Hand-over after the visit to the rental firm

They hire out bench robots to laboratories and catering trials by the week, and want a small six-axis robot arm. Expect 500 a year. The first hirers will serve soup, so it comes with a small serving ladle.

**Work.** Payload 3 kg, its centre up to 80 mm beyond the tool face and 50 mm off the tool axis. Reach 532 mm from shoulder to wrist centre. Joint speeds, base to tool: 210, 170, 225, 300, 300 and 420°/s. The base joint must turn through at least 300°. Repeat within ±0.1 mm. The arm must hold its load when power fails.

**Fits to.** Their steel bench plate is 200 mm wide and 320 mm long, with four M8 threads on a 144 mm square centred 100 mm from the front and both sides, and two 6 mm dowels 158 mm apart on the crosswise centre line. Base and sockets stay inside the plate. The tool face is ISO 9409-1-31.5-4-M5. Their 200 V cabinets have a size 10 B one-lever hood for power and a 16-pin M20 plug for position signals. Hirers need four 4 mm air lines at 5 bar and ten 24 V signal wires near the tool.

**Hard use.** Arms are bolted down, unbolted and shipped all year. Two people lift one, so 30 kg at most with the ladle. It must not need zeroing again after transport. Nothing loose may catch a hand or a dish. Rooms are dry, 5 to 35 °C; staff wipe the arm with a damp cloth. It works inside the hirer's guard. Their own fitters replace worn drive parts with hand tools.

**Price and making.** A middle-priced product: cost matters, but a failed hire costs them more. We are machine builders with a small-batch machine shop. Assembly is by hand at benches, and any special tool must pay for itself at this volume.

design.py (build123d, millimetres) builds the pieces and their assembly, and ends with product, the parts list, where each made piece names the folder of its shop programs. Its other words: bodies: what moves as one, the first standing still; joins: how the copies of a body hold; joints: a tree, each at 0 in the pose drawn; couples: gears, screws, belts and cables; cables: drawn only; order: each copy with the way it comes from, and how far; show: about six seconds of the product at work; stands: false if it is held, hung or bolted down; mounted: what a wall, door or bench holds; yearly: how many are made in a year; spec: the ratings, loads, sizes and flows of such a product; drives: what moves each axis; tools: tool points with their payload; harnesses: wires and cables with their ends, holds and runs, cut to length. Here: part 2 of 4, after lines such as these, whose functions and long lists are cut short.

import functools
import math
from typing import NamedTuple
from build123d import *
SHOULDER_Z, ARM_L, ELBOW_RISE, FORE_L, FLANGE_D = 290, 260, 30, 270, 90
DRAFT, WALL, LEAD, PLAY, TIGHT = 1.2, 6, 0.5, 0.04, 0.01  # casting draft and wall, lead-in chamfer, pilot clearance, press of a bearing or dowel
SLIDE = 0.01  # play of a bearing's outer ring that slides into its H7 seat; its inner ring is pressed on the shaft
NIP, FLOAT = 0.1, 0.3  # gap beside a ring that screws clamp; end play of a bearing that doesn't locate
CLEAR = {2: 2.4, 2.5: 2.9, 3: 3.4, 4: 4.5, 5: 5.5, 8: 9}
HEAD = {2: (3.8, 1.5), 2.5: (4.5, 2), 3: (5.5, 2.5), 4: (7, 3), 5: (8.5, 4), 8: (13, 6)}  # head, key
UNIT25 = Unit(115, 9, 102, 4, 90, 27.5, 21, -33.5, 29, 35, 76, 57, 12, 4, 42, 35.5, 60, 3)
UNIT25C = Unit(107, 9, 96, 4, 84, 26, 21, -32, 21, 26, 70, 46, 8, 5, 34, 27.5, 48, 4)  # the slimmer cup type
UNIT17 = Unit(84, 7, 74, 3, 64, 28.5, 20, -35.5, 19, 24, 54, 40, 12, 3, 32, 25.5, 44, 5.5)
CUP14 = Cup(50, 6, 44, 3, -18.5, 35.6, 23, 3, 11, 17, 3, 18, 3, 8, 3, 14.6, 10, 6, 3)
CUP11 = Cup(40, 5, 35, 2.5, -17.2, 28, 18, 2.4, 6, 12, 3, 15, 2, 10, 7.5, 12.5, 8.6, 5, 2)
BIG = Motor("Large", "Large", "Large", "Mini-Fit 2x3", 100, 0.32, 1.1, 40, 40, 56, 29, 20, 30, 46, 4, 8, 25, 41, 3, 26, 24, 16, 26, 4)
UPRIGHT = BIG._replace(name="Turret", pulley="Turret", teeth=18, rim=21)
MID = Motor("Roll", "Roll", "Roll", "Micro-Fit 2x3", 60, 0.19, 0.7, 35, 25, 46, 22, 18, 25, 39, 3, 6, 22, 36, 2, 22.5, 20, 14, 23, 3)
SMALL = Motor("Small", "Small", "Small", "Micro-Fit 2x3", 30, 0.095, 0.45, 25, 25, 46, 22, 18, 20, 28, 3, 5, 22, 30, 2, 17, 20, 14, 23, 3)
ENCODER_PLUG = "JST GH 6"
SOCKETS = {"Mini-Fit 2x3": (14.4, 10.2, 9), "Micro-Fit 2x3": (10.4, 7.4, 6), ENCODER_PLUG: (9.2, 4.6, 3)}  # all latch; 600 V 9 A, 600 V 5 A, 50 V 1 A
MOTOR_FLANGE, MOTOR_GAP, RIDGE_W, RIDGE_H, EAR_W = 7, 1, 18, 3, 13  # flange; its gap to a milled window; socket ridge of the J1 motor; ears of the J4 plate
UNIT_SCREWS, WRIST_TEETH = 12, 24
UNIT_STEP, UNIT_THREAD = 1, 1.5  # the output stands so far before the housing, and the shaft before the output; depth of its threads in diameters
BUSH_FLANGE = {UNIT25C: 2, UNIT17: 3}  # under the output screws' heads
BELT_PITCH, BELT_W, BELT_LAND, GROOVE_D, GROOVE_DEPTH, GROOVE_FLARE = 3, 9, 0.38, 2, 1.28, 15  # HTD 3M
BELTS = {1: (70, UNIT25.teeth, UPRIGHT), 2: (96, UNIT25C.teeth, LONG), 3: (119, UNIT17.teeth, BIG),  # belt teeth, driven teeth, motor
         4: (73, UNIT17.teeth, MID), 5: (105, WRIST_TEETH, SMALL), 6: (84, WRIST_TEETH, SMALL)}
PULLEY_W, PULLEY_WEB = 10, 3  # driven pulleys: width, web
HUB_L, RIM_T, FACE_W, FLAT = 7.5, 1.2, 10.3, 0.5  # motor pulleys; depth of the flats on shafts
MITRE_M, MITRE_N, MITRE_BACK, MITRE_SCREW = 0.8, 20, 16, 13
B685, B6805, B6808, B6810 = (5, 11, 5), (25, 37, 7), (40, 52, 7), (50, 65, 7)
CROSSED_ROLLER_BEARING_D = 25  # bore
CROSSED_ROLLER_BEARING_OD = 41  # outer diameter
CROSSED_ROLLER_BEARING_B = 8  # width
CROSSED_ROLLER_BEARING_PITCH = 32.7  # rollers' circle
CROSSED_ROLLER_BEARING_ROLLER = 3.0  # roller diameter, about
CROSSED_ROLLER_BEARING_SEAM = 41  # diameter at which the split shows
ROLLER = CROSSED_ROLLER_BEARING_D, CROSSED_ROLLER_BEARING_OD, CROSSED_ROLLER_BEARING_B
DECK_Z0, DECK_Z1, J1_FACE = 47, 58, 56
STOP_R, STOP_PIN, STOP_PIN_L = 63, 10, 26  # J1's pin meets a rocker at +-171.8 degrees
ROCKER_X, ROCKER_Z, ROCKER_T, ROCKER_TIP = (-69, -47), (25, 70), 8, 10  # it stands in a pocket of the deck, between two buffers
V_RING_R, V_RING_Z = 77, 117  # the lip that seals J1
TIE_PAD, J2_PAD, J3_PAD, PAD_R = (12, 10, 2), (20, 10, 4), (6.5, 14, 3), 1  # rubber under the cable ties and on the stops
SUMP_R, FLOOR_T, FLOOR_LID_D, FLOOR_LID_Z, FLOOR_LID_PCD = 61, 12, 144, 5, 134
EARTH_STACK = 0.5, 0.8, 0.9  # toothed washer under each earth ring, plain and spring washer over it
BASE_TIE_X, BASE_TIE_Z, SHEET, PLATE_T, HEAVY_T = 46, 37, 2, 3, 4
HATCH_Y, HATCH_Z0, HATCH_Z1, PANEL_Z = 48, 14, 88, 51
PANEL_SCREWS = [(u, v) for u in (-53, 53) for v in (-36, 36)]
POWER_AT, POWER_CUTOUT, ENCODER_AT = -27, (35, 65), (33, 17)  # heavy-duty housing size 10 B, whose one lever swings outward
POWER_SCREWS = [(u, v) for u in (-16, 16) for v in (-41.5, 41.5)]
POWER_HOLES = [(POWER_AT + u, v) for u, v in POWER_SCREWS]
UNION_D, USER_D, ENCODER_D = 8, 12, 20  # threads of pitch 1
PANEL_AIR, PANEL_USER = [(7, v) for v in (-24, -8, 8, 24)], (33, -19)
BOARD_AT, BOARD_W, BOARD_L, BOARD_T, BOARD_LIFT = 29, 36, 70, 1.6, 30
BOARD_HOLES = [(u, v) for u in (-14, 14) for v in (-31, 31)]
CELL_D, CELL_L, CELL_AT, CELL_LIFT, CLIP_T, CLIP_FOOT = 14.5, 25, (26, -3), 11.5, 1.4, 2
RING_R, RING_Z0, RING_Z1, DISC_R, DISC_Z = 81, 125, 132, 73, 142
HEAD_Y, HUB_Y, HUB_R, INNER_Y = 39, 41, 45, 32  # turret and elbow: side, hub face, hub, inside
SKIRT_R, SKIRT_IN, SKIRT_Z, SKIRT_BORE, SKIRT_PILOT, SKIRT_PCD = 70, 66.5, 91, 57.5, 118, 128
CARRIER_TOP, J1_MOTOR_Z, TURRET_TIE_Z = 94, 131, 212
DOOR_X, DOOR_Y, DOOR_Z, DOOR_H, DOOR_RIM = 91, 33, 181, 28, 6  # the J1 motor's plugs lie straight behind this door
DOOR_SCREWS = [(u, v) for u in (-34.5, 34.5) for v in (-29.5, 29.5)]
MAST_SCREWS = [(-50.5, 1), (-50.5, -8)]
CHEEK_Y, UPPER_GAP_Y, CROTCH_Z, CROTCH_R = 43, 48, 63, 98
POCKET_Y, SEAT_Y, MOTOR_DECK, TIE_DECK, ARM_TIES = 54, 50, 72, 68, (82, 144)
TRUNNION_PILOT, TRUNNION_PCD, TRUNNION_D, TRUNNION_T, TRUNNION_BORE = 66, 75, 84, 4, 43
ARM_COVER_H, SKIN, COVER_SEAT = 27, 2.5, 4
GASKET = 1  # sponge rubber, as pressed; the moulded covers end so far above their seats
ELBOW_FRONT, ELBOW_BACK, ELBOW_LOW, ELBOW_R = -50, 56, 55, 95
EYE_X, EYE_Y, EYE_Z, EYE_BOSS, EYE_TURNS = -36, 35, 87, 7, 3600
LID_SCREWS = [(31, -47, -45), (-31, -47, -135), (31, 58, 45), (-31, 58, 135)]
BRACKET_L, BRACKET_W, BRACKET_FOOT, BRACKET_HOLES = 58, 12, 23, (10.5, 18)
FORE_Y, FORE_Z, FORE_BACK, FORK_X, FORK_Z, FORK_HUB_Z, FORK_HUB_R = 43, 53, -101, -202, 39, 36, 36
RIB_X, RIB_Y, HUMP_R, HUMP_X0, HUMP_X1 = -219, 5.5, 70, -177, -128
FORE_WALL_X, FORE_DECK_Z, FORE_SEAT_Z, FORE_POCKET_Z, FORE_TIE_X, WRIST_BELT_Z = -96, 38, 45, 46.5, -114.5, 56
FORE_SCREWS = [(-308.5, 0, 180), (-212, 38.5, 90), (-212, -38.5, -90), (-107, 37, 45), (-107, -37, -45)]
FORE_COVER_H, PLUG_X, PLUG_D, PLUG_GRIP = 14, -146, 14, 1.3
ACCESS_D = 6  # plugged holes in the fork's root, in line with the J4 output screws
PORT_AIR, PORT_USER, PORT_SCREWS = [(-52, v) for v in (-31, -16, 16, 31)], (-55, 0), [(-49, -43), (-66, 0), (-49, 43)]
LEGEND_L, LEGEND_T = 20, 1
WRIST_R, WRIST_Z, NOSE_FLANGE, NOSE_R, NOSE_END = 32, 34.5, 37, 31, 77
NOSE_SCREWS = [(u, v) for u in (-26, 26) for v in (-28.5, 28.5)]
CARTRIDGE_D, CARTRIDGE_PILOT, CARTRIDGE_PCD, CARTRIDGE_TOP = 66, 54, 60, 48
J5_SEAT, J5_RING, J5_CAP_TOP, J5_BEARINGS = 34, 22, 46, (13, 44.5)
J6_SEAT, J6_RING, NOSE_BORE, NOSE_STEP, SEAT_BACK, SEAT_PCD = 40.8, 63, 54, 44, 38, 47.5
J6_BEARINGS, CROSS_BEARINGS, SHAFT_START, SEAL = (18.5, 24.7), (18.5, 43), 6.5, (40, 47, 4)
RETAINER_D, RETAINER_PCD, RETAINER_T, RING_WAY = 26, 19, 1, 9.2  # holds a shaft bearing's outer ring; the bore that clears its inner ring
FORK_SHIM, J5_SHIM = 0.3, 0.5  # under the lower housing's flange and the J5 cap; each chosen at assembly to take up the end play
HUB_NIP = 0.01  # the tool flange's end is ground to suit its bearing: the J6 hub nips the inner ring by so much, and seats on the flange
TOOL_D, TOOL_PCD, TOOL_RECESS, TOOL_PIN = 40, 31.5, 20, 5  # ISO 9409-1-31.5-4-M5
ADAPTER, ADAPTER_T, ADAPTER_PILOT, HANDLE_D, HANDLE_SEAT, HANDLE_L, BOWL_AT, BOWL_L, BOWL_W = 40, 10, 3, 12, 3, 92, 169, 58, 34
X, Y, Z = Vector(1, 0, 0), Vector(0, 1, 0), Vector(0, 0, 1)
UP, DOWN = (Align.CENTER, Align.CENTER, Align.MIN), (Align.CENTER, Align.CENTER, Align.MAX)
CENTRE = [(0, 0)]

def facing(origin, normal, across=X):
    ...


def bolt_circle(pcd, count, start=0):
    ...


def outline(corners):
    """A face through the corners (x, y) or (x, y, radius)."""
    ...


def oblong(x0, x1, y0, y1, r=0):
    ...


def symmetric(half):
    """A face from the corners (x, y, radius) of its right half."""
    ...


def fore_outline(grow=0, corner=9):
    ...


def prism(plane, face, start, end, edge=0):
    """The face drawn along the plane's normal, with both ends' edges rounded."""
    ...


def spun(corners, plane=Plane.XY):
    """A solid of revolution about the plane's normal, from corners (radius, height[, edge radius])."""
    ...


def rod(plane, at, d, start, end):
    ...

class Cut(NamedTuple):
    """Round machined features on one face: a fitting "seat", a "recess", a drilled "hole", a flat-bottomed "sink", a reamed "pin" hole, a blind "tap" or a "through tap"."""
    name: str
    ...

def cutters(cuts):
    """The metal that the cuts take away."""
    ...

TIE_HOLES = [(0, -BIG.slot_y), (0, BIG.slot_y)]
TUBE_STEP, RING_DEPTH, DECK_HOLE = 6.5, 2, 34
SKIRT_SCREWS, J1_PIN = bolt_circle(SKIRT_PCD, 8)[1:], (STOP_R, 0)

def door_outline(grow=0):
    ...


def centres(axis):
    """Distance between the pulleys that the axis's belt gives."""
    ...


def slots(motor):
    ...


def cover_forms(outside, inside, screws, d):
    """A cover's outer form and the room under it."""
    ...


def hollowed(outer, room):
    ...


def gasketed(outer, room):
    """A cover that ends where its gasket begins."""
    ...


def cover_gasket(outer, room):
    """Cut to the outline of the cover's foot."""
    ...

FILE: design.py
def forearm_cover_forms():
    def form(wall):
        """A low lip, a sloping side and a flat crown."""
        rows = [(0, 0, 9), (3, 0.8, 10), (6, 3.2, 14), (10, 8.5, 22), (12.5, 13, 29), (13.6, 16, 33), (FORE_COVER_H, 19, 37)]  # height, inset, rear corner
        return Solid.make_loft([(Plane.XY.offset(z * (1 - wall / FORE_COVER_H)) * fore_outline(-inset - wall * (1 - z / 18), corner)).outer_wire() for z, inset, corner in rows])
    outer, room = cover_forms(form(0), form(SKIN), FORE_SCREWS, 3)
    r, plug = PLUG_D / 2, facing((PLUG_X, 0, FORE_COVER_H), Z)
    hollow = spun([(0, -SKIN - 1), (r + 5, -SKIN - 1), (r + 1.5, -PLUG_GRIP), (0, -PLUG_GRIP)], plug)  # keeps the plug's barb off the J5 pulley
    return outer - rod(plug, (0, 0), PLUG_D, -PLUG_GRIP, 1), room + hollow


def make_forearm_cover():
    return gasketed(*forearm_cover_forms())


def make_forearm_cover_gasket():
    return cover_gasket(*forearm_cover_forms())


def elbow_lid_forms():
    def form(wall):
        with BuildPart() as solid:
            extrude(oblong(wall - HEAD_Y, HEAD_Y - wall, wall - ELBOW_LOW, 66 - wall, 11 - wall), 45, taper=2)
            add(rod(facing((0, 0, -ELBOW_BACK), X, -Z), (0, 0), 2 * (ELBOW_R - wall), -50, 50), mode=Mode.INTERSECT)
            fillet(solid.faces().sort_by(Axis.Z)[-1].edges(), 7 - wall)
        return solid.part
    return cover_forms(form(0), form(SKIN), LID_SCREWS, 3)


def make_elbow_lid():
    return gasketed(*elbow_lid_forms())


def make_elbow_lid_gasket():
    return cover_gasket(*elbow_lid_forms())


# ================================================================ turned pieces
class Turned(NamedTuple):
    """From start along z: steps (diameter, end) outside and inside, then holes, and flats (radius, from, to) toward +x."""
    start: float
    outer: list
    inner: list = []
    cuts: list = []
    flats: list = []
    edge: float = 0.3


def stepped(start, steps, way, edge):
    """The line (radius, z) of a row of steps, with each outside corner chamfered; way is 1 on a shaft and -1 in a bore."""
    line = []
    for k, (d, end) in enumerate(steps):
        r, begin = d / 2, steps[k - 1][1] if k else start
        line += [(r - way * edge, begin), (r, begin + edge)] if k == 0 or way * (d - steps[k - 1][0]) > 2 * edge else [(r, begin)]
        line += [(r, end - edge), (r - way * edge, end)] if k == len(steps) - 1 or way * (d - steps[k + 1][0]) > 2 * edge else [(r, end)]
    return line


def end_face(z, way=1):
    return facing((0, 0, z), Z * way)


def turned(piece):
    inner = stepped(piece.start, piece.inner, -1, piece.edge) or [(0, piece.start), (0, piece.outer[-1][1])]
    with BuildPart() as part:
        revolve(Plane.XZ * outline(stepped(piece.start, piece.outer, 1, piece.edge) + inner[::-1]), Axis.Z)
        for cut in piece.cuts:
            add(cutters([cut]), mode=Mode.SUBTRACT)
        for r, start, end in piece.flats:
            extrude(Plane.YZ.offset(r) * oblong(-5, 5, start, end), 5, mode=Mode.SUBTRACT)
    return part.part


J1_SEAT = J1_FACE + UNIT25.out_z
POSTS, POST_H = [(centres(1), v * BIG.slot_y) for v in (-1, 1)], J1_MOTOR_Z - BIG.plate_t - CARRIER_TOP
J5_SPLINE_TOP, J5_BOSS, J6_BOSS = J5_SEAT + CUP14.width, J5_SEAT + CUP14.low, J6_SEAT - CUP11.low
SHAFT_END, J6_SHAFT_END, RETAINER_SCREWS = WRIST_BELT_Z + PULLEY_W / 2, J6_SEAT - 0.3, bolt_circle(RETAINER_PCD, 4, 45)
JOURNAL, SMALL_SEAT = B685[0] + TIGHT / 2, B685[1] - TIGHT  # k5 and N6
CARTRIDGE_HOLES = Cut("flange screws", "hole", end_face(CARTRIDGE_TOP), bolt_circle(CARTRIDGE_PCD, 6, 30), CLEAR[3], CARTRIDGE_TOP - FORE_SEAT_Z)
CARTRIDGE_JACKS = Cut("jacking threads", "through tap", end_face(CARTRIDGE_TOP), bolt_circle(CARTRIDGE_PCD, 2), 3, CARTRIDGE_TOP - FORE_SEAT_Z)
J6_EXHAUST, J4_TUBE_D, J4_TUBE_BORE, J4_TUBE_END = J6_RING - 4, UNIT17.bore - 1, 16.5, 66.5


def cup_pins(cup):
    """The cup's bore centres it, so its dowels have diamond heads: they only key it against an overload."""
    return bolt_circle(cup.pin_pcd, 2, 90)


J1_CARRIER = Turned(J1_SEAT, [(2 * SKIRT_R, SKIRT_Z), (SKIRT_PILOT - PLAY, CARRIER_TOP)], [(UNIT25.body, CARRIER_TOP)], [
    Cut("reducer screws", "tap", end_face(J1_SEAT, -1), bolt_circle(UNIT25.pcd, UNIT_SCREWS, 15), 4, 9),
    Cut("turret screws", "hole", end_face(J1_SEAT, -1), SKIRT_SCREWS, CLEAR[5], SKIRT_Z - J1_SEAT),
    Cut("stop pin", "pin", end_face(J1_SEAT, -1), [J1_PIN], STOP_PIN - 2 * TIGHT, CARRIER_TOP - J1_SEAT + 1),
    Cut("post screws", "tap", end_face(CARRIER_TOP), POSTS, 4, 10),
    Cut("mast screws", "tap", end_face(CARRIER_TOP), MAST_SCREWS, 3, 7.5)], edge=0.5)
MOTOR_POST = Turned(0, [(8, POST_H)], [(CLEAR[4], POST_H)])
TRUNNION = Turned(HUB_Y - B6810[2], [(B6810[0] + 2 * TIGHT, HUB_Y), (B6810[0] + 4, CHEEK_Y), (TRUNNION_PILOT - PLAY, SEAT_Y), (TRUNNION_D, SEAT_Y + TRUNNION_T)],
                  [(TRUNNION_BORE, CHEEK_Y + 3), (TRUNNION_BORE + 10, SEAT_Y + TRUNNION_T)],
                  [Cut("flange screws", "hole", end_face(SEAT_Y + TRUNNION_T), bolt_circle(TRUNNION_PCD, 6), CLEAR[4], TRUNNION_T),
                   Cut("jacking threads", "through tap", end_face(SEAT_Y + TRUNNION_T), bolt_circle(TRUNNION_PCD, 2, 90), 4, TRUNNION_T)], edge=0.8)
J1_TUBE = Turned(DECK_Z0, [(DECK_HOLE - 3, J1_FACE - TUBE_STEP), (UNIT25.pilot + 0.08, J1_FACE - RING_DEPTH), (UNIT25.bore - 2, 119)], [(UNIT25.bore - 5, 119)], edge=0.5)
J4_TUBE = Turned(-TUBE_STEP, [(UNIT17.pilot + 0.06, -RING_DEPTH), (J4_TUBE_D, J4_TUBE_END)], [(J4_TUBE_BORE + 5, -RING_DEPTH - 2), (J4_TUBE_BORE, J4_TUBE_END)], edge=0.2)
J4_MOUTH = Turned(J4_TUBE_END - 4, [(25, J4_TUBE_END + 4)], [(J4_TUBE_D - 0.2, J4_TUBE_END), (J4_TUBE_BORE, J4_TUBE_END + 4)], edge=1.2)  # flared, to keep the harness off the tube's thin end
J5_HOUSING = Turned(J5_RING, [(B6808[0] + 2 * TIGHT, J5_RING + B6808[2]), (B6808[0] + 3, J5_SEAT - 4), (CARTRIDGE_PILOT - PLAY, FORE_SEAT_Z), (CARTRIDGE_D, CARTRIDGE_TOP)],
                    [(36.6, J5_SEAT), (CUP14.od, CARTRIDGE_TOP)],
                    [CARTRIDGE_HOLES, CARTRIDGE_JACKS, Cut("spline screws", "through tap", end_face(J5_SEAT), bolt_circle(CUP14.pcd, 6), 3, 5)])
J5_CAP = Turned(J5_SPLINE_TOP + J5_SHIM, [(CUP14.od - PLAY, J5_CAP_TOP), (22, 50.5)], [(38, J5_SPLINE_TOP + 1), (16.5, J5_BEARINGS[1]), (SMALL_SEAT, J5_BEARINGS[1] + B685[2]), (RING_WAY, 50.5)],
                [Cut("spline screws", "hole", end_face(J5_CAP_TOP), bolt_circle(CUP14.pcd, 6), CLEAR[3], J5_CAP_TOP - J5_SPLINE_TOP),
                 Cut("grease inlet", "through tap", end_face(J5_CAP_TOP), [(0, 15.5)], 4, 5.5)])
J5_SHAFT = Turned(J5_BEARINGS[0], [(B685[0] - SLIDE, J5_BEARINGS[0] + B685[2]), (CUP14.shaft, J5_SEAT - 4), (8, J5_SEAT), (CUP14.shaft, J5_SEAT + CUP14.hub_top - NIP), (JOURNAL, SHAFT_END)],
                  flats=[(CUP14.shaft / 2 - FLAT + 0.1, J5_SPLINE_TOP - 1, J5_BEARINGS[1] - 0.5), (2.5 - FLAT, WRIST_BELT_Z - 4, SHAFT_END)], edge=0.15)
CROSS_HOUSING = Turned(CROSS_BEARINGS[0] - 1.5, [(18, WRIST_Z - B6805[2]), (B6805[0] + TIGHT, WRIST_Z), (B6805[0] + 4, FORK_HUB_Z), (CARTRIDGE_PILOT - PLAY, FORE_SEAT_Z + FORK_SHIM), (CARTRIDGE_D, CARTRIDGE_TOP)],
                       [(RING_WAY, CROSS_BEARINGS[0]), (SMALL_SEAT, CARTRIDGE_TOP)], [CARTRIDGE_HOLES, CARTRIDGE_JACKS, Cut("retainer screws", "tap", end_face(CARTRIDGE_TOP), RETAINER_SCREWS, 2.5, 6)])
CROSS_SHAFT = Turned(SHAFT_START, [(JOURNAL, CROSS_BEARINGS[0] + B685[2]), (6.5, CROSS_BEARINGS[1]), (JOURNAL, SHAFT_END)],
                     flats=[(2.5 - FLAT, SHAFT_START, MITRE_BACK), (2.5 - FLAT, WRIST_BELT_Z - 4, SHAFT_END)])
J6_SHAFT = Turned(SHAFT_START, [(JOURNAL, J6_BEARINGS[0] + B685[2]), (6.5, J6_BEARINGS[1]), (JOURNAL, J6_SHAFT_END)],
                  cuts=[Cut("end screw", "tap", end_face(J6_SHAFT_END), CENTRE, 2.5, 5)], flats=[(2.5 - FLAT, SHAFT_START, MITRE_BACK), (2.2, WRIST_R, WRIST_R + 4.5)])
SPLINE_SEAT = Turned(SEAT_BACK, [(NOSE_BORE - 0.4, NOSE_STEP - NIP), (ROLLER[1] - PLAY, J6_RING)], [(CUP11.od, J6_SEAT), (30, J6_BOSS - 2), (36, J6_RING)],
                     [Cut("flange screws", "hole", end_face(SEAT_BACK, -1), bolt_circle(SEAT_PCD, 6, 30), CLEAR[3], NOSE_STEP - SEAT_BACK),
                      Cut("spline screws", "tap", end_face(J6_SEAT, -1), bolt_circle(CUP11.pcd, 6), 2.5, 6.5),
                      Cut("grease exhaust", "hole", facing((-ROLLER[1] / 2, 0, J6_EXHAUST), -X, Y), CENTRE, 3, 3)])
J6_HUB = Turned(J6_BOSS - 2, [(CUP11.bore, J6_BOSS), (29, J6_RING), (CUP11.bore - PLAY, J6_RING + 2)],
                cuts=[Cut("cup screws", "hole", end_face(J6_RING), bolt_circle(CUP11.boss_pcd, 6), CLEAR[CUP11.boss_screw], J6_RING - J6_BOSS),
                      Cut("cup dowels", "pin", end_face(J6_RING), cup_pins(CUP11), CUP11.pin + TIGHT, J6_RING - J6_BOSS + 0.3)])
TOOL_SCREWS, TOOL_PIN_AT = bolt_circle(TOOL_PCD, 4, 45), [(TOOL_PCD / 2, 0)]
TOOL_MARK = facing((TOOL_D / 2, 0, NOSE_END + 3), X, Y)  # a screw in the rim marks J6's zero
TOOL_FLANGE = Turned(J6_RING + HUB_NIP, [(ROLLER[0], J6_RING + ROLLER[2]), (30, NOSE_END - SEAL[2] + 0.5), (TOOL_D, FLANGE_D)], cuts=[
    Cut("tool recess", "seat", end_face(FLANGE_D), CENTRE, TOOL_RECESS, 14), Cut("tool screws", "tap", end_face(FLANGE_D), TOOL_SCREWS, 5, 9),
    Cut("tool pin", "pin", end_face(FLANGE_D), TOOL_PIN_AT, TOOL_PIN, 6), Cut("hub pilot", "pin", end_face(J6_RING + HUB_NIP, -1), CENTRE, CUP11.bore, 3),
    Cut("cup screws", "tap", end_face(J6_RING + HUB_NIP, -1), bolt_circle(CUP11.boss_pcd, 6), CUP11.boss_screw, 7),
    Cut("cup dowels", "pin", end_face(J6_RING + HUB_NIP, -1), cup_pins(CUP11), CUP11.pin, 3), Cut("zero mark", "tap", TOOL_MARK, CENTRE, 2.5, 7)])


def centring_ring(unit):
    """Centres a link on the unit's output, which lies on z = 0, and keeps the cable tube in its seat."""
    return Turned(-RING_DEPTH, [(unit.pilot - PLAY / 2, UNIT_STEP - NIP)], [(unit.shaft + 2, UNIT_STEP - NIP)], edge=0.2)


def output_bush(unit):
    """Centres a hub on the unit's output; its flange lies on z = 0, under the screws' heads."""
    flange, end = BUSH_FLANGE[unit], HEAD_Y - INNER_Y + UNIT_STEP - NIP
    return Turned(-flange, [(unit.out_pcd + 2 * unit.out_screw + 1, 0), (unit.pilot - PLAY / 2, end)], [(unit.shaft + 2, end)],
                  [Cut("output screws", "hole", end_face(-flange, -1), bolt_circle(unit.out_pcd, unit.out_n), CLEAR[unit.out_screw], flange)], edge=0.2)


J1_RING, J4_RING, J2_BUSH, J3_BUSH = centring_ring(UNIT25), centring_ring(UNIT17), output_bush(UNIT25C), output_bush(UNIT17)


def make_j1_centring_ring():
    return turned(J1_RING)


def make_j4_centring_ring():
    return turned(J4_RING)


def make_j2_output_bush():
    return turned(J2_BUSH)


def make_j3_output_bush():
    return turned(J3_BUSH)


def make_j1_carrier():
    return turned(J1_CARRIER)


def make_motor_post():
    return turned(MOTOR_POST)


def make_trunnion():
    return turned(TRUNNION)


def make_j1_cable_tube():
    return turned(J1_TUBE)


def make_j4_cable_tube():
    return turned(J4_TUBE)


def make_j4_tube_mouth():
    return turned(J4_MOUTH)


def make_j5_housing():
    return turned(J5_HOUSING)


def make_j5_cap():
    return turned(J5_CAP)


def make_j5_input_shaft():
    return turned(J5_SHAFT)


def make_cross_shaft_housing():
    return turned(CROSS_HOUSING)


def make_cross_shaft():
    return turned(CROSS_SHAFT)


def make_j6_input_shaft():
    return turned(J6_SHAFT)


def make_j6_spline_seat():
    return turned(SPLINE_SEAT)


def make_j6_hub():
    return turned(J6_HUB)


def make_tool_flange():
    return turned(TOOL_FLANGE)


# ================================================================ pulleys and belts
def pitch_radius(teeth):
    return teeth * BELT_PITCH / math.tau


def tip_diameter(teeth):
    return round(2 * (pitch_radius(teeth) - BELT_LAND), 2)


def grooved(blank, teeth, start, width):
    tip, r, flare = tip_diameter(teeth) / 2, GROOVE_D / 2, math.radians(GROOVE_FLARE)
    apex = r - GROOVE_DEPTH - r / math.sin(flare)
    mouth = (r - apex) * math.tan(flare)
    with BuildPart() as pulley:
        add(blank)
        with BuildSketch(Plane.XY.offset(start)), PolarLocations(tip, teeth):
            add(outline([(apex, 0, r), (r, -mouth), (r, mouth)]))
        extrude(amount=width, mode=Mode.SUBTRACT)
    return pulley.part


def pulley_blank(unit):
    """A pulley that laps over a reducer's input end, which lies on z = 0."""
    top = PULLEY_W - unit.lap
    return Turned(-unit.lap, [(tip_diameter(unit.teeth), top)], [(unit.in_d, 0), (unit.bore, PULLEY_WEB), (unit.in_pcd + 6.5, top)],
                  [Cut("pulley screws", "hole", end_face(PULLEY_WEB), bolt_circle(unit.in_pcd, 6), CLEAR[3], PULLEY_WEB)])


WRIST_PULLEY = Turned(-PULLEY_W / 2, [(tip_diameter(WRIST_TEETH), PULLEY_W / 2)], [(5, PULLEY_W / 2)],
                      [Cut("set screw", "through tap", facing((tip_diameter(WRIST_TEETH) / 2, 0, 0), X, Y), CENTRE, 3, tip_diameter(WRIST_TEETH) / 2 - 1.9)])


def make_j1_pulley():
    return grooved(turned(pulley_blank(UNIT25)), UNIT25.teeth, -UNIT25.lap, PULLEY_W)


def make_j2_pulley():
    return grooved(turned(pulley_blank(UNIT25C)), UNIT25C.teeth, -UNIT25C.lap, PULLEY_W)


def make_elbow_pulley():
    return grooved(turned(pulley_blank(UNIT17)), UNIT17.teeth, -UNIT17.lap, PULLEY_W)


def make_wrist_pulley():
    return grooved(turned(WRIST_PULLEY), WRIST_TEETH, -PULLEY_W / 2, PULLEY_W)


def motor_pulley(motor):
    bore, hub, rim, tip, top = motor.shaft / 2, motor.hub / 2, motor.rim / 2, tip_diameter(motor.teeth) / 2, HUB_L + RIM_T + FACE_W
    with BuildPart() as blank:
        add(spun([(bore, 0), (hub, 0), (hub, HUB_L), (rim, HUB_L), (rim, HUB_L + RIM_T), (tip, HUB_L + RIM_T), (tip, top), (rim, top), (rim, top + RIM_T), (bore, top + RIM_T)]))
        add([rod(facing((0, 0, HUB_L / 2), out, Z), (0, 0), motor.set_screw, bore / 2 + 0.1, hub) for out in (X, Y)], mode=Mode.SUBTRACT)
    return grooved(blank.part, motor.teeth, HUB_L + RIM_T, FACE_W)


def belt(axis):
    """The belt round its driven pulley at the origin and the motor's pulley on +x."""
    teeth, driven, motor = BELTS[axis]
    r1, r2, c = pitch_radius(driven), pitch_radius(motor.teeth), centres(axis)
    a = math.asin((r1 - r2) / c)
    wrap, run = r1 * (math.pi / 2 + a), c * math.cos(a)

    def point(s, h):
        """s along the pitch line from the far side of the driven pulley, h outside it."""
        s = (s + teeth * BELT_PITCH / 2) % (teeth * BELT_PITCH) - teeth * BELT_PITCH / 2
        side, s = math.copysign(1, s), abs(s)
        if s < wrap:
            return -(r1 + h) * math.cos(s / r1), side * (r1 + h) * math.sin(s / r1)
        if s < wrap + run:
            return (r1 + h) * math.sin(a) + (s - wrap) * math.cos(a), side * ((r1 + h) * math.cos(a) - (s - wrap) * math.sin(a))
        t = a + (s - wrap - run) / r2
        return c + (r2 + h) * math.sin(t), side * (r2 + h) * math.cos(t)

    back, tooth = 0.8, [(-0.95, 0.35), (-0.5, 1.45), (0.5, 1.45), (0.95, 0.35)]
    with BuildPart() as loop:
        with BuildSketch():
            with BuildLine():
                ThreePointArc(point(-wrap, back), point(0, back), point(wrap, back))
                Line(point(wrap, back), point(wrap + run, back))
                ThreePointArc(point(wrap + run, back), (c + r2 + back, 0), point(-wrap - run, back))
                Line(point(-wrap - run, back), point(-wrap, back))
            make_face()
            add(outline([point(k * BELT_PITCH + u, -h) for k in range(teeth) for u, h in tooth]), mode=Mode.SUBTRACT)
        extrude(amount=BELT_W / 2, both=True)
    return loop.part


# ================================================================ wrist: J5 along z, the flange toward -x
WRIST_TOP, WRIST_BOTTOM, TOOL_AXIS = end_face(WRIST_Z), end_face(-WRIST_Z, -1), facing((0, 0, 0), -X, Y)
SPIGOT_END, GREASE_PORT, J6_FLOOR, GLAND = WRIST_R + 4, facing((-8, WRIST_R, -20), Y), J6_BEARINGS[1] + B685[2], 1.15
# J5's grease goes in at its cap and out behind the wrist; J6's goes in beside the mitre gears, through a drilled way to the reducer, and out under the nose
J5_VENT, J6_VENT = facing((WRIST_R, 0, (J5_BOSS + J5_RING) / 2), X, Y), facing((-J6_EXHAUST, 0, -NOSE_R), -Z)
WRIST_CUTS = [Cut("room for the J5 housing", "recess", WRIST_TOP, CENTRE, CARTRIDGE_PILOT + 2, WRIST_Z - J5_RING - B6808[2]),
              Cut("bearing seat", "seat", end_face(J5_RING + B6808[2]), CENTRE, B6808[1] + SLIDE, B6808[2]),
              Cut("room for the cup", "recess", end_face(J5_RING), CENTRE, B6808[1] - 3.5, J5_RING - J5_BOSS),
              Cut("pilot bearing seat", "seat", end_face(J5_BOSS), CENTRE, SMALL_SEAT, J5_BOSS - J5_BEARINGS[0]),
              Cut("room for the inner ring", "hole", end_face(J5_BEARINGS[0]), CENTRE, RING_WAY, 3.5),
              Cut("cup screws", "through tap", end_face(J5_BOSS), bolt_circle(CUP14.boss_pcd, 6), 3, 6),
              Cut("cup dowels", "pin", end_face(J5_BOSS), cup_pins(CUP14), CUP14.pin - TIGHT, CUP14.pin_l - CUP14.boss_t + 0.2),
              Cut("bearing seat", "seat", WRIST_BOTTOM, CENTRE, B6805[1] + SLIDE, B6805[2]),
              Cut("room for the mitre gears", "recess", WRIST_BOTTOM.offset(-B6805[2]), CENTRE, B6805[1] - 2.5, 37),
              Cut("room for the spline screws", "recess", TOOL_AXIS.offset(SPIGOT_END), CENTRE, 46, SPIGOT_END - J6_FLOOR),
              Cut("input bearing seat", "seat", TOOL_AXIS.offset(J6_FLOOR), CENTRE, B685[1] + SLIDE, J6_FLOOR - J6_BEARINGS[0]),
              Cut("shaft way", "hole", TOOL_AXIS.offset(J6_BEARINGS[0]), CENTRE, RING_WAY, 3),
              Cut("grease way", "hole", TOOL_AXIS.offset(J6_FLOOR), [(0, 16)], 3, 13.5),
              Cut("retainer screws", "tap", TOOL_AXIS.offset(J6_FLOOR), RETAINER_SCREWS, 2.5, 6),
              Cut("nose screws", "tap", TOOL_AXIS.offset(WRIST_R), NOSE_SCREWS, 4, 8)]
J6_GRUB_X = (CUP11.width + CUP11.hub_top) / 2 - J6_SEAT
WRIST_SIDE_CUTS = [Cut("grease inlet", "tap", GREASE_PORT, CENTRE, 4, 7), Cut("grease way", "hole", GREASE_PORT, CENTRE, 2.5, 19), Cut("grease exhaust", "through tap", J5_VENT, CENTRE, 4, 8.5),
                   *[Cut("way to a set screw", "hole", facing(X * J6_GRUB_X + out * NOSE_BORE / 2, out), CENTRE, 2.5, 4.5) for out in (-Z, Y)]]
NOSE_BACK = facing((-WRIST_R, 0, 0), X, Y)
NOSE_CUTS = [Cut("O-ring gland", "recess", NOSE_BACK, CENTRE, NOSE_BORE + 4.2, GLAND),
             Cut("pilot bore", "seat", NOSE_BACK.offset(-GLAND), CENTRE, NOSE_BORE, NOSE_STEP - WRIST_R - GLAND),
             Cut("bearing seat", "seat", NOSE_BACK.offset(WRIST_R - NOSE_STEP), CENTRE, ROLLER[1], J6_RING + ROLLER[2] - NOSE_STEP),
             Cut("bearing lip", "recess", NOSE_BACK.offset(WRIST_R - J6_RING - ROLLER[2]), CENTRE, 36, 3),
             Cut("spline seat screws", "tap", NOSE_BACK.offset(WRIST_R - NOSE_STEP), bolt_circle(SEAT_PCD, 6), 3, 7.5),
             Cut("nose screws", "hole", NOSE_BACK, NOSE_SCREWS, CLEAR[4], NOSE_FLANGE - WRIST_R),
             Cut("seal seat", "seat", TOOL_AXIS.offset(NOSE_END), CENTRE, SEAL[1], SEAL[2]),
             Cut("grease exhaust", "through tap", J6_VENT, CENTRE, 4, NOSE_R - ROLLER[1] / 2 + 0.5)]
WRIST_OUTLINE = [(-WRIST_R, -WRIST_R), (WRIST_R, -WRIST_R, WRIST_R), (WRIST_R, WRIST_R, WRIST_R), (-WRIST_R, WRIST_R)]
ADAPTER_FACE = end_face(ADAPTER_T)
ADAPTER_CUTS = [Cut("handle socket", "seat", ADAPTER_FACE, CENTRE, HANDLE_D, HANDLE_SEAT),
                Cut("handle screw", "hole", ADAPTER_FACE.offset(-HANDLE_SEAT), CENTRE, CLEAR[4], ADAPTER_T),
                Cut("room for the heads", "sink", ADAPTER_FACE, TOOL_SCREWS, 9.5, 5.5),
                Cut("tool screws", "hole", ADAPTER_FACE.offset(-5.5), TOOL_SCREWS, CLEAR[5], ADAPTER_T - 5.5),
                Cut("tool pin", "pin", end_face(0, -1), TOOL_PIN_AT, TOOL_PIN - 2 * TIGHT, 4.5)]


def make_wrist_body():
    with BuildPart() as body:
        extrude(outline(WRIST_OUTLINE), WRIST_Z, both=True)
        add(rod(TOOL_AXIS, (0, 0), NOSE_BORE - PLAY, WRIST_R, SPIGOT_END))
        chamfer(body.faces().sort_by(Axis.X)[0].edges(), 0.3)
        for cut in WRIST_CUTS + WRIST_SIDE_CUTS:
            add(cutters([cut]), mode=Mode.SUBTRACT)
    return body.part


def make_wrist_nose():
    with BuildPart() as nose:
        add(prism(TOOL_AXIS, oblong(-WRIST_R, WRIST_R, -WRIST_Z, WRIST_Z, 1), WRIST_R, NOSE_FLANGE))
        add(rod(TOOL_AXIS, (0, 0), 2 * NOSE_R, NOSE_FLANGE, NOSE_END))
        chamfer(nose.faces().sort_by(Axis.X)[0].edges(), 1.5)
        for cut in NOSE_CUTS:
            add(cutters([cut]), mode=Mode.SUBTRACT)
    return nose.part

def make_tool_adapter():
    with BuildPart() as adapter:
        extrude(oblong(-ADAPTER / 2, ADAPTER / 2, -ADAPTER / 2, ADAPTER / 2, 1), ADAPTER_T)
        Cylinder((TOOL_RECESS - PLAY) / 2, ADAPTER_PILOT, align=DOWN)
        chamfer(adapter.faces().sort_by(Axis.Z)[0].edges(), LEAD)
        for cut in ADAPTER_CUTS:
            add(cutters([cut]), mode=Mode.SUBTRACT)
    return adapter.part


# ================================================================ sheet pieces
def sheet(face, thickness, holes=(), windows=()):
    """A flat piece with round holes (diameter, places) and other openings."""
    with BuildPart() as plate:
        with BuildSketch():
            add(face)
            for d, places in holes:
                with Locations(*[p[:2] for p in places]):
                    Circle(d / 2, mode=Mode.SUBTRACT)
            for window in windows:
                add(window, mode=Mode.SUBTRACT)
        extrude(amount=thickness)
    return plate.part


def motor_screws(motor):
    return bolt_circle(motor.pcd, 2, 45)


def motor_plate(motor):
    h, w, r = motor.plate_l / 2, motor.slot_y + 5.5, CLEAR[4] / 2
    ear = [(h, h, 3), (EAR_W / 2, h, 1.5), (EAR_W / 2, w - 0.5, 4)]
    face = symmetric([(x, -y, c) for x, y, c in ear[::-1]] + ear) if motor is MID else oblong(-h, h, -w, w, 0.45 * motor.side)
    return sheet(face, motor.plate_t, [(motor.pilot + 0.3, CENTRE), (CLEAR[motor.screw], motor_screws(motor))], [oblong(-2 - r, 2 + r, v - r, v + r, r) for _, v in slots(motor)])


def make_roll_motor_plate():
    return motor_plate(MID)


def make_large_motor_plate():
    return motor_plate(BIG)


def make_small_motor_plate():
    return motor_plate(SMALL)


def make_floor_lid():
    return sheet(Face(Wire.make_circle(FLOOR_LID_D / 2)), SHEET, [(CLEAR[4], bolt_circle(FLOOR_LID_PCD, 4, 45))])


def make_turret_door():
    return sheet(door_outline(), SHEET, [(CLEAR[4], DOOR_SCREWS)])


def make_turret_door_gasket():
    return sheet(door_outline(), GASKET, [(CLEAR[4], DOOR_SCREWS)], [oblong(-DOOR_Y, DOOR_Y, -DOOR_H, DOOR_H, 8)])


def make_bearing_retainer():
    return sheet(Face(Wire.make_circle(RETAINER_D / 2)), RETAINER_T, [(RING_WAY, CENTRE), (CLEAR[2.5], RETAINER_SCREWS)])


def cup_washer(cup):
    """Keeps the screws' heads off a flexspline's thin bottom."""
    return sheet(Face(Wire.make_circle(cup.boss / 2)), RETAINER_T, [(cup.bore, CENTRE), (CLEAR[cup.boss_screw], bolt_circle(cup.boss_pcd, 6))])


def make_j5_cup_washer():
    return cup_washer(CUP14)


def make_j6_cup_washer():
    return cup_washer(CUP11)


def make_fork_shim():
    """With holes for the flange's screws and for the jacking screws, which bear on the forearm."""
    return sheet(Face(Wire.make_circle(CARTRIDGE_D / 2)), FORK_SHIM, [(CARTRIDGE_PILOT + 0.4, CENTRE), (CLEAR[3], CARTRIDGE_HOLES.at + CARTRIDGE_JACKS.at)])


def make_j5_shim():
    return sheet(Face(Wire.make_circle(CUP14.od / 2 - 0.1)), J5_SHIM, [(38, CENTRE), (CLEAR[3], bolt_circle(CUP14.pcd, 6))])


def rubber(size):
    length, width, thickness = size
    return sheet(oblong(-length / 2, length / 2, -width / 2, width / 2, PAD_R), thickness)


def make_rubber_pad():
    return rubber(TIE_PAD)


def make_j2_stop_pad():
    return rubber(J2_PAD)


def make_j3_stop_pad():
    return rubber(J3_PAD)


def make_stop_rocker():  # its shoulder passes under the J1 reducer's screws
    (x0, x1), (foot, top) = ROCKER_X, ROCKER_Z
    return sheet(outline([(x0, foot, 2), (x1, foot, 2), (x1, DECK_Z1 + 1, 2), (x0 + ROCKER_TIP, DECK_Z1 + 3, 3), (x0 + ROCKER_TIP, top, 1), (x0, top, 1)]), ROCKER_T)


BOARD_POSTS = [(BOARD_AT + u, v) for u, v in BOARD_HOLES]
PANEL_THREADS = [(UNION_D, PANEL_AIR), (USER_D, [PANEL_USER]), (ENCODER_D, [ENCODER_AT]), (4, POWER_HOLES), (3, [CELL_AT])]
PORT_THREADS = [(UNION_D, PORT_AIR), (USER_D, [PORT_USER])]


def make_connector_plate():
    w, h = (size / 2 for size in POWER_CUTOUT)
    return sheet(oblong(-58, 58, -48, 48, 6), HEAVY_T, [(CLEAR[4], PANEL_SCREWS), (CLEAR[3], BOARD_POSTS), *PANEL_THREADS], [oblong(POWER_AT - w, POWER_AT + w, -h, h, 3)])


def make_connector_plate_gasket():
    return sheet(oblong(-58, 58, -48, 48, 6), GASKET, [(CLEAR[4], PANEL_SCREWS), (5, POWER_HOLES)], [oblong(-HATCH_Y, HATCH_Y, HATCH_Z0 - PANEL_Z, HATCH_Z1 - PANEL_Z, 4)])


def segment(chord_at, half, rise):
    """A circle's segment that bows toward -x."""
    ends = (chord_at, half), (chord_at, -half)
    return Face(Wire([Edge.make_three_point_arc(ends[0], (chord_at - rise, 0), ends[1]), Edge.make_line(ends[1], ends[0])]))


def make_port_plate():
    face = Face(Wire.make_circle(HUMP_R)) & oblong(-HUMP_R, -FORE_Y - 0.3, 1 - FORE_Z, FORE_Z - 1)
    return sheet(face, PLATE_T, [(CLEAR[3], PORT_SCREWS), *PORT_THREADS])


def make_legend_plate():
    return sheet(segment(0, FORE_Z - 1, LEGEND_L), LEGEND_T)


def make_tie_bridge():
    return sheet(oblong(-5, 5, -31, 31, 3), SHEET, [(CLEAR[4], TIE_HOLES)], [oblong(-2.6, 2.6, v - 1.3, v + 1.3, 0.8) for v in (-7, 7)])


def bend(plane, width, thickness):
    """A quarter turn of sheet, with an inner radius of one thickness, in the plane's first quadrant."""
    return plane * Solid.revolve(Plane.XZ * oblong(thickness, 2 * thickness, -width / 2, width / 2), 90, Axis.Z)


BRACKET_TIES, MAST_X0, MAST_X1, MAST_TOE, MAST_Y = (FORE_DECK_Z - 7, FORE_DECK_Z + 7), -54.5, -46.5, -12.5, 9
MAST_EYE = -8, TURRET_TIE_Z - CARRIER_TOP
MAST_RISER = [(MAST_X1, 16, 2), (-44, 26, 3), (-44, MAST_EYE[1] - 6, 8), (6, MAST_EYE[1] - 6, 2), (6, MAST_EYE[1] + 6, 2), (MAST_X0, MAST_EYE[1] + 6, 8)]


def make_tie_bracket():
    w = BRACKET_W / 2
    with BuildPart() as bracket:
        add(sheet(outline([(2 * SHEET, -w), (BRACKET_FOOT, -w, 2), (BRACKET_FOOT, w, 2), (2 * SHEET, w)]), SHEET, [(CLEAR[4], [(x, 0) for x in BRACKET_HOLES])]))
        add(bend(facing((2 * SHEET, 0, -SHEET), -Y, Z), BRACKET_W, SHEET))
        add(Plane.YZ * sheet(outline([(-w, -SHEET), (-w, -BRACKET_L, 2), (w, -BRACKET_L, 2), (w, -SHEET)]), SHEET, [(4, [(0, -z) for z in BRACKET_TIES])]))
    return bracket.part


def make_tie_mast():
    with BuildPart() as mast:
        add(sheet(outline([(MAST_X0, MAST_TOE, 2), (MAST_X1, MAST_TOE, 2), (MAST_X1, MAST_Y - HEAVY_T), (MAST_X0, MAST_Y - HEAVY_T)]), HEAVY_T, [(CLEAR[3], MAST_SCREWS)]))
        add(bend(facing(((MAST_X0 + MAST_X1) / 2, MAST_Y - HEAVY_T, 2 * HEAVY_T), X, -Z), MAST_X1 - MAST_X0, HEAVY_T))
        add(prism(Plane.XZ, outline([(MAST_X0, 2 * HEAVY_T), (MAST_X1, 2 * HEAVY_T), *MAST_RISER]), -MAST_Y - HEAVY_T, -MAST_Y))
        add(rod(Plane.XZ, MAST_EYE, 4, -MAST_Y - HEAVY_T, -MAST_Y), mode=Mode.SUBTRACT)
    return mast.part


def make_battery_board():
    return sheet(oblong(-BOARD_W / 2, BOARD_W / 2, -BOARD_L / 2, BOARD_L / 2), BOARD_T, [(3.2, BOARD_HOLES)])


# ================================================================ bought units
def unit_housing(unit):
    top = unit.out_z - UNIT_STEP
    with BuildPart() as case:
        add(turned(Turned(-unit.depth, [(unit.body, 0), (unit.od, unit.flange), (unit.body, top)], [(unit.shaft + 0.2, 2), (unit.out_d + 0.2, top)], edge=0.5)))
        add([rod(Plane.XY, p, unit.screw + 0.5, 0, unit.flange) for p in bolt_circle(unit.pcd, UNIT_SCREWS)], mode=Mode.SUBTRACT)
    return case.part


def unit_output(unit):
    with BuildPart() as disc:
        add(turned(Turned(2.1, [(unit.out_d, unit.out_z)], [(unit.shaft + 0.2, unit.out_z)], edge=0.5)))
        add(rod(Plane.XY, (0, 0), unit.pilot, unit.out_z - UNIT_STEP, unit.out_z), mode=Mode.SUBTRACT)
        add([rod(Plane.XY, p, unit.out_screw, unit.out_z - UNIT_THREAD * unit.out_screw, unit.out_z) for p in bolt_circle(unit.out_pcd, unit.out_n)], mode=Mode.SUBTRACT)
    return disc.part


def unit_input(unit):
    with BuildPart() as shaft:
        add(turned(Turned(unit.in_z, [(unit.in_d, -unit.depth - 0.4), (unit.shaft, unit.out_z + UNIT_STEP)], [(unit.bore, unit.out_z + UNIT_STEP)])))
        add([rod(Plane.XY, p, 3, unit.in_z, unit.in_z + UNIT_THREAD * 3) for p in bolt_circle(unit.in_pcd, 6)], mode=Mode.SUBTRACT)
    return shaft.part


def circular_spline(cup):
    """The fine teeth of spline and cup are drawn as smooth faces"""
    return turned(Turned(0, [(cup.od, cup.width)], [(cup.pd, cup.width)], [Cut("screws", "hole", end_face(cup.width), bolt_circle(cup.pcd, 6), CLEAR[cup.screw], cup.width)]))


def flexspline(cup):
    r, t, boss = cup.pd / 2 - 0.1, 0.5, cup.boss / 2
    with BuildPart() as part:
        add(spun([(cup.bore / 2, cup.low), (boss, cup.low), (boss, cup.low + 0.8), (r, cup.low + 0.8, 1.5), (r, cup.width), (r - t, cup.width), (r - t, cup.low + 0.8 + t, 1),
                  (boss, cup.low + 0.8 + t), (boss, cup.low + cup.boss_t), (cup.bore / 2, cup.low + cup.boss_t)]))
        with PolarLocations(cup.boss_pcd / 2, 6):
            Hole(CLEAR[cup.boss_screw] / 2)
        with Locations(*cup_pins(cup)):
            Hole((cup.pin + TIGHT) / 2)
    return part.part


def wave_generator(cup):
    r, race, top = cup.pd / 2 - 0.7, 0.4 * cup.pd, cup.width - 0.3
    with BuildPart() as cam:
        add(spun([(cup.shaft / 2, 0), (r, 0), (r, top), (race + 1, top), (race + 1, top - 2), (race - 1, top - 2), (race - 1, top), (cup.hub / 2, top), (cup.hub / 2, cup.hub_top), (cup.shaft / 2, cup.hub_top)]))
        add([rod(facing((0, 0, (cup.width + cup.hub_top) / 2), out, Z), (0, 0), cup.set_screw, 2, cup.hub / 2) for out in (X, Y)], mode=Mode.SUBTRACT)
    return cam.part


def motor_length(motor):
    return motor.stator + motor.brake + motor.encoder


def motor_sockets(motor):
    """The mouths of the power and the encoder socket: in a ridge that faces the turret's door, in the tail, or on both sides of a small cap."""
    if motor is UPRIGHT:
        return [facing((motor.side / 2 + RIDGE_H, 0, z - motor.stator), X, Y) for z in (14, -12)]
    if motor.cap == BIG.cap:
        return [facing((x, 0, -motor_length(motor)), -Z, Y) for x in (6, -9)]
    return [facing((0, side * motor.cap / 2, 5 - motor_length(motor)), Y * side) for side in (1, -1)]


def motor_square(size):
    return oblong(-size / 2, size / 2, -size / 2, size / 2, size / 12)


def motor_block(motor, size, top, length):
    with BuildPart() as block:
        extrude(Plane.XY.offset(top) * (motor_square(size) if size == SMALL.side else Face(Wire.make_circle(size / 2 - 0.25))), -length)
        chamfer(block.faces().sort_by(Axis.Z)[0].edges(), 0.6)
        if motor is UPRIGHT and length > motor.encoder:
            add(prism(Plane.XY, oblong(0, size / 2 + RIDGE_H, -RIDGE_W / 2, RIDGE_W / 2, 1), top - length, min(top, -motor.stator / 2)))
        for mouth, plug in zip(motor_sockets(motor), (motor.plug, ENCODER_PLUG)):
            w, t, deep = SOCKETS[plug]
            extrude(mouth * oblong(-w / 2, w / 2, -t / 2, t / 2), -deep, mode=Mode.SUBTRACT)
    return block.part


def motor_stator(motor):
    with BuildPart() as stator:
        add(motor_block(motor, motor.side, 0, motor.stator))
        extrude(motor_square(motor.side), -MOTOR_FLANGE)
        Cylinder(motor.pilot / 2, motor.plate_t - 0.5, align=UP)
        Hole(motor.shaft / 2 + 0.04)
        add(rod(Plane.XY, (0, 0), motor.side / 2 + 0.6, -motor.stator, -9.9), mode=Mode.SUBTRACT)
        add([rod(Plane.XY, p, motor.screw, -MOTOR_FLANGE, 0) for p in motor_screws(motor)], mode=Mode.SUBTRACT)
    return stator.part


def motor_rotor(motor):
    return turned(Turned(-motor.stator - motor.brake - 6, [(motor.shaft, 0.1 - motor.stator), (motor.side / 2, -10), (motor.shaft, motor.shaft_l)], flats=[(motor.shaft / 2 - FLAT, 5, motor.shaft_l)]))


def motor_brake(motor):
    with BuildPart() as brake:
        add(motor_block(motor, motor.side, -motor.stator, motor.brake))
        add(rod(Plane.XY, (0, 0), motor.shaft + 0.08, -motor_length(motor), 0), mode=Mode.SUBTRACT)
    return brake.part


def motor_encoder(motor):
    with BuildPart() as encoder:
        add(motor_block(motor, motor.cap, -motor.stator - motor.brake, motor.encoder))
        add(rod(Plane.XY, (0, 0), motor.cap - 6, -motor.stator - motor.brake - 9, 0), mode=Mode.SUBTRACT)
    return encoder.part


def ball_track(r, width):
    """The groove in which the balls run, drawn as a V"""
    return [(r, 0.3 * width), (r - 0.06 * width, width / 2), (r, 0.7 * width)]


def inner_ring(size):
    bore, outside, width = size
    r, race = bore / 2, (bore + 0.317 * (outside - bore)) / 2
    with BuildPart() as ring:
        add(spun([(r, 0.1), (r + 0.1, 0), (race, 0), *ball_track(race, width), (race, width), (r + 0.1, width), (r, width - 0.1)]))
    return ring.part


def outer_ring(size):
    """With its rolling elements and seals."""
    bore, outside, width = size
    race, land = (bore + 0.317 * (outside - bore)) / 2 + 0.05, (outside - 0.317 * (outside - bore)) / 2
    with BuildPart() as ring:
        add(spun([(race, 0.3), (land, 0.3), (land, 0), (outside / 2, 0), (outside / 2, width), (land, width), (land, width - 0.3), (race, width - 0.3), *ball_track(race, width)[::-1]]))
    return ring.part


def make_crossed_roller_bearing_outer_ring():
    p, h, c = CROSSED_ROLLER_BEARING_PITCH / 2, CROSSED_ROLLER_BEARING_ROLLER * 0.707, CROSSED_ROLLER_BEARING_B / 2
    with BuildPart() as ring:
        with BuildSketch(Plane.XZ):
            with BuildLine():  # the V is the rollers' track
                Polyline((p + 0.25, 0), (CROSSED_ROLLER_BEARING_OD / 2, 0), (CROSSED_ROLLER_BEARING_OD / 2, CROSSED_ROLLER_BEARING_B), (p + 0.25, CROSSED_ROLLER_BEARING_B), (p + 0.25, c + h), (p + 0.25 + h, c), (p + 0.25, c - h), close=True)
            make_face()
        revolve(axis=Axis.Z)
        chamfer(ring.edges().filter_by(GeomType.CIRCLE).group_by(SortBy.RADIUS)[-1], CROSSED_ROLLER_BEARING_B * 0.05)
        with BuildSketch(Plane.XZ):
            with Locations((CROSSED_ROLLER_BEARING_SEAM / 2, c)):
                Rectangle(0.8, CROSSED_ROLLER_BEARING_B * 0.04)
        revolve(axis=Axis.Z, mode=Mode.SUBTRACT)
    return ring.part


def make_crossed_roller_bearing_inner_ring():
    p, h, c = CROSSED_ROLLER_BEARING_PITCH / 2, CROSSED_ROLLER_BEARING_ROLLER * 0.707, CROSSED_ROLLER_BEARING_B / 2
    with BuildPart() as ring:
        with BuildSketch(Plane.XZ):
            with BuildLine():  # the row of crossed rollers is drawn as one ridge on this ring
                Polyline((CROSSED_ROLLER_BEARING_D / 2, 0), (p - 0.25, 0), (p - 0.25, c - h), (p, c - h), (p + h, c), (p, c + h), (p - 0.25, c + h), (p - 0.25, CROSSED_ROLLER_BEARING_B), (CROSSED_ROLLER_BEARING_D / 2, CROSSED_ROLLER_BEARING_B), close=True)
            make_face()
        revolve(axis=Axis.Z)
        chamfer(ring.edges().filter_by(GeomType.CIRCLE).group_by(SortBy.RADIUS)[0], CROSSED_ROLLER_BEARING_B * 0.05)
        with BuildSketch(Plane.XZ):
            with Locations((CROSSED_ROLLER_BEARING_SEAM / 2, c)):
                Rectangle(0.8, CROSSED_ROLLER_BEARING_B * 0.04)
        revolve(axis=Axis.Z, mode=Mode.SUBTRACT)
    return ring.part


def make_mitre_gear():
    cone = MITRE_M * MITRE_N / math.sqrt(2)
    toe, root = 0.68, -1.25 * MITRE_M
    flank = [(root - 0.2, 0.78), (-0.5 * MITRE_M, 0.69), (0, 0.58), (0.5 * MITRE_M, 0.42), (MITRE_M, 0.22)]  # height over the pitch cone, half thickness

    def on_cone(h, k):
        return k * (cone + h) / math.sqrt(2), k * (cone - h) / math.sqrt(2)

    section = flank + [(h, -t) for h, t in flank[::-1]]
    tooth = Solid.make_loft([Wire.make_polygon([(on_cone(h, k)[0], k * t, on_cone(h, k)[1]) for h, t in section]) for k in (toe, 1)], True)
    with BuildPart() as gear:
        add(spun([(2.5, on_cone(root, toe - 0.02)[1]), on_cone(root, toe - 0.02), on_cone(root, 1.02), (6, 10.3), (6, MITRE_BACK - 0.6), (5.4, MITRE_BACK), (2.5, MITRE_BACK)]))
        with PolarLocations(0, MITRE_N):
            add(tooth)
        add(rod(Plane.YZ, (0, MITRE_SCREW), 3, 0, 6), mode=Mode.SUBTRACT)
    return gear.part


def ring(bore, outside, thickness):
    with BuildPart() as washer:
        Cylinder(outside / 2, thickness, align=UP)
        Hole(bore / 2)
    return washer.part


def make_spring_washer():
    """Drawn pressed flat."""
    with BuildPart() as washer:
        add(ring(4.1, 7.6, EARTH_STACK[2]))
        extrude(oblong(0, 5, -0.3, 0.3), EARTH_STACK[2], mode=Mode.SUBTRACT)
    return washer.part


def make_toothed_washer():
    """Drawn pressed flat."""
    with BuildPart() as washer:
        with BuildSketch():
            Circle(4)
            Circle(2.15, mode=Mode.SUBTRACT)
            with PolarLocations(4, 11):
                Rectangle(2, 0.5, mode=Mode.SUBTRACT)
        extrude(amount=EARTH_STACK[0])
    return washer.part


def make_j1_seal():
    """Stretched on the turret's skirt; its lip runs in the base's rim."""
    r, z = SKIRT_R - 0.4, V_RING_Z - 0.3
    with BuildPart() as seal:
        add(spun([(r, RING_Z0), (r, z + 3), (V_RING_R - 0.4, z), (V_RING_R, z + 0.8), (r + 1.6, z + 3.6), (r + 5, z + 4), (r + 3.5, RING_Z0)]))
    return seal.part


def make_access_plug():
    r = ACCESS_D / 2 + 0.06
    with BuildPart() as plug:
        add(spun([(0, 0), (0, -1), (r - 0.8, -1), (r - 0.8, -4), (r - 0.3, -4), (r, -3), (r, 0)]))
    return plug.part


def make_flange_seal():
    bore, outside, width = SEAL
    with BuildPart() as seal:
        add(spun([(bore / 2, 1), (bore / 2 + 0.8, 1), (bore / 2 + 1.6, width - 1.2), (outside / 2 - 1.2, width - 1.2), (outside / 2 - 1.2, 0), (outside / 2, 0), (outside / 2, width), (bore / 2 + 0.6, width), (bore / 2, 2)]))
    return seal.part


def make_nose_o_ring():
    with BuildPart() as cord:
        Torus(NOSE_BORE / 2 + 0.75, 0.75)
    return cord.part


def hexagon(across, start, end):
    return prism(Plane.XY, outline(bolt_circle(across / math.cos(math.pi / 6), 6)), start, end)


def cap_screw(d, length):
    head, key = HEAD[d]
    with BuildPart() as screw:
        add(spun([(0, -length), (0.38 * d, -length), (d / 2, 0.12 * d - length), (d / 2, 0), (head / 2, 0), (head / 2, 0.9 * d), (0.45 * head, d), (0, d)]))
        add(hexagon(key, 0.45 * d, d), mode=Mode.SUBTRACT)
    return screw.part


def button_screw(d, length):
    with BuildPart() as screw:
        add(spun([(0, -length), (0.38 * d, -length), (d / 2, 0.12 * d - length), (d / 2, 0), (0.95 * d, 0), (0.95 * d, 0.1 * d), (0.6 * d, 0.55 * d, 0.3 * d), (0, 0.55 * d)]))
        add(hexagon(0.62 * d, 0.22 * d, d), mode=Mode.SUBTRACT)
    return screw.part


def set_screw(d, length):
    with BuildPart() as screw:
        add(spun([(0, -length), (0.38 * d, -length), (d / 2, 0.12 * d - length), (d / 2, 0), (0, 0)]))
        add(hexagon(d / 2, -0.39 * length, 0), mode=Mode.SUBTRACT)
    return screw.part


def dowel(d, length):
    return turned(Turned(0, [(d, length)], edge=d / 10))


def diamond_pin(cup):
    """An m6 shank, and a head that is relieved to two lands on the X axis"""
    shank, r, land, ridge = cup.pin_l - cup.pin_head, cup.pin / 2, cup.pin / 4, 0.4 * cup.pin
    with BuildPart() as pin:
        add(turned(Turned(0, [(cup.pin + TIGHT, shank), (cup.pin - PLAY, cup.pin_l)], edge=cup.pin / 10)))
        with BuildSketch(Plane.XY.offset(shank)):
            Circle(cup.pin)
            Polygon((r, -land / 2), (r, land / 2), (0, ridge), (-r, land / 2), (-r, -land / 2), (0, -ridge), align=None, mode=Mode.SUBTRACT)
        extrude(amount=cup.pin_head, mode=Mode.SUBTRACT)
    return pin.part


def make_board_spacer():
    with BuildPart() as spacer:
        add(hexagon(5.5, 0, BOARD_LIFT))
        add([rod(Plane.XY, (0, 0), 3, z, z + 8) for z in (0, BOARD_LIFT - 8)], mode=Mode.SUBTRACT)
    return spacer.part


def make_lifting_eye():
    with BuildPart() as eye:
        add(spun([(0, -10), (2.4, -10), (3, -9.4), (3, 0), (EYE_BOSS, 0), (EYE_BOSS, 3), (2, 7), (0, 7)]))
        with Locations(Location((0, 0, 16.5), (90, 0, 0))):
            Torus(10, 2.5)
    return eye.part


def make_air_union():
    r = UNION_D / 2
    with BuildPart() as union:
        add(spun([(0, -13), (r - 0.6, -13), (r - 0.6, -6), (r, -6), (r, 0), (4.5, 0), (4.5, 9.5), (2.8, 9.5), (2.8, 10.5), (4, 10.5), (4, 12), (0, 12)]))
        add(hexagon(10, 0, 5))
        Hole(2)
    return union.part


def round_socket(d, pins):
    with BuildPart() as socket:
        add(turned(Turned(-8, [(d, 0), (d + 4, 2.5), (d, 11)])))
        add(rod(Plane.XY, (0, 0), d - 3, 8, 11), mode=Mode.SUBTRACT)
        add([rod(Plane.XY, p, 1, 3, 8) for p in bolt_circle(d - 5.5, pins)], mode=Mode.SUBTRACT)
    return socket.part


POWER_PINS = [(4 * u - 10, 7 * v - 21) for v in range(7) for u in range(6)] + [(0, 27)]  # the last is the earth contact


def make_power_socket():
    w, h = (size / 2 - 0.5 for size in POWER_CUTOUT)
    with BuildPart() as socket:
        add(sheet(oblong(-21.5, 21.5, -46.5, 46.5, 4), 5, [(CLEAR[4], POWER_SCREWS)]))
        extrude(oblong(-21.5, 21.5, -36.5, 36.5, 5), 29)
        extrude(Plane.XY.offset(24) * oblong(-w - 1, w + 1, -h - 1, h + 1, 3), 5, mode=Mode.SUBTRACT)
        extrude(oblong(-w, w, -h, h, 3), -8)
        add([rod(Plane.XY, p, 2, 18, 24) for p in POWER_PINS], mode=Mode.SUBTRACT)
        add(rod(Plane.XZ, (0, 16), 6, -39, 39))  # pins for the hood's lever
    return socket.part


def make_cell():
    return turned(Turned(-CELL_L / 2, [(CELL_D, CELL_L / 2)], edge=0.5))


def make_cell_clip():
    """Open on top; the cell lies along x."""
    with BuildPart() as clip:
        with BuildSketch(Plane.YZ):
            add(oblong(-5, 5, 0, CELL_LIFT))
            with Locations((0, CELL_LIFT)):
                Circle(CELL_D / 2 + CLIP_T)
                Circle(CELL_D / 2, mode=Mode.SUBTRACT)
            add(outline([(0, CELL_LIFT), (CELL_D, CELL_LIFT + 9), (-CELL_D, CELL_LIFT + 9)]), mode=Mode.SUBTRACT)
        extrude(amount=6, both=True)
        add([rod(Plane.XY, (0, 0), CLEAR[3], 0, CLIP_FOOT), rod(Plane.XY, (0, 0), 6.5, CLIP_FOOT, CELL_LIFT)], mode=Mode.SUBTRACT)
    return clip.part


def make_cover_plug():
    r = PLUG_D / 2
    with BuildPart() as plug:
        add(spun([(0, -0.3), (r - 0.8, -0.3), (r - 0.8, -SKIN), (r - 0.15, -SKIN), (r + 0.35, -PLUG_GRIP - 0.3), (r - 0.05, -PLUG_GRIP - 0.1),
                  (r - 0.05, 0), (r + 2, 0), (r + 1.5, 0.7), (0, 0.7)]))
    return plug.part


def make_ladle_handle():
    r = HANDLE_D / 2
    with BuildPart() as handle:
        add(spun([(0, 0), (r, 0), (r, 8, 50), (7.6, 55, 200), (6, HANDLE_L - 11, 3), (7.6, HANDLE_L - 6, 5), (6, HANDLE_L, 1), (0, HANDLE_L)]))
        add(rod(Plane.XY, (0, 0), 4, 0, 12), mode=Mode.SUBTRACT)
    return handle.part


def bowl_form(wall):
    rows = [(0, 1), (3, 0.92), (6, 0.72), (8, 0.45), (8.9, 0.15)]  # depth, share of the rim
    return Solid.make_loft([Wire([Edge.make_ellipse(k * (BOWL_L / 2 - wall), k * (BOWL_W / 2 - wall), facing((-5 - h * (1 - wall / 9), 0, BOWL_AT), X, Z))]) for h, k in rows])


def make_ladle_bowl():
    return hollowed(bowl_form(0), bowl_form(1))
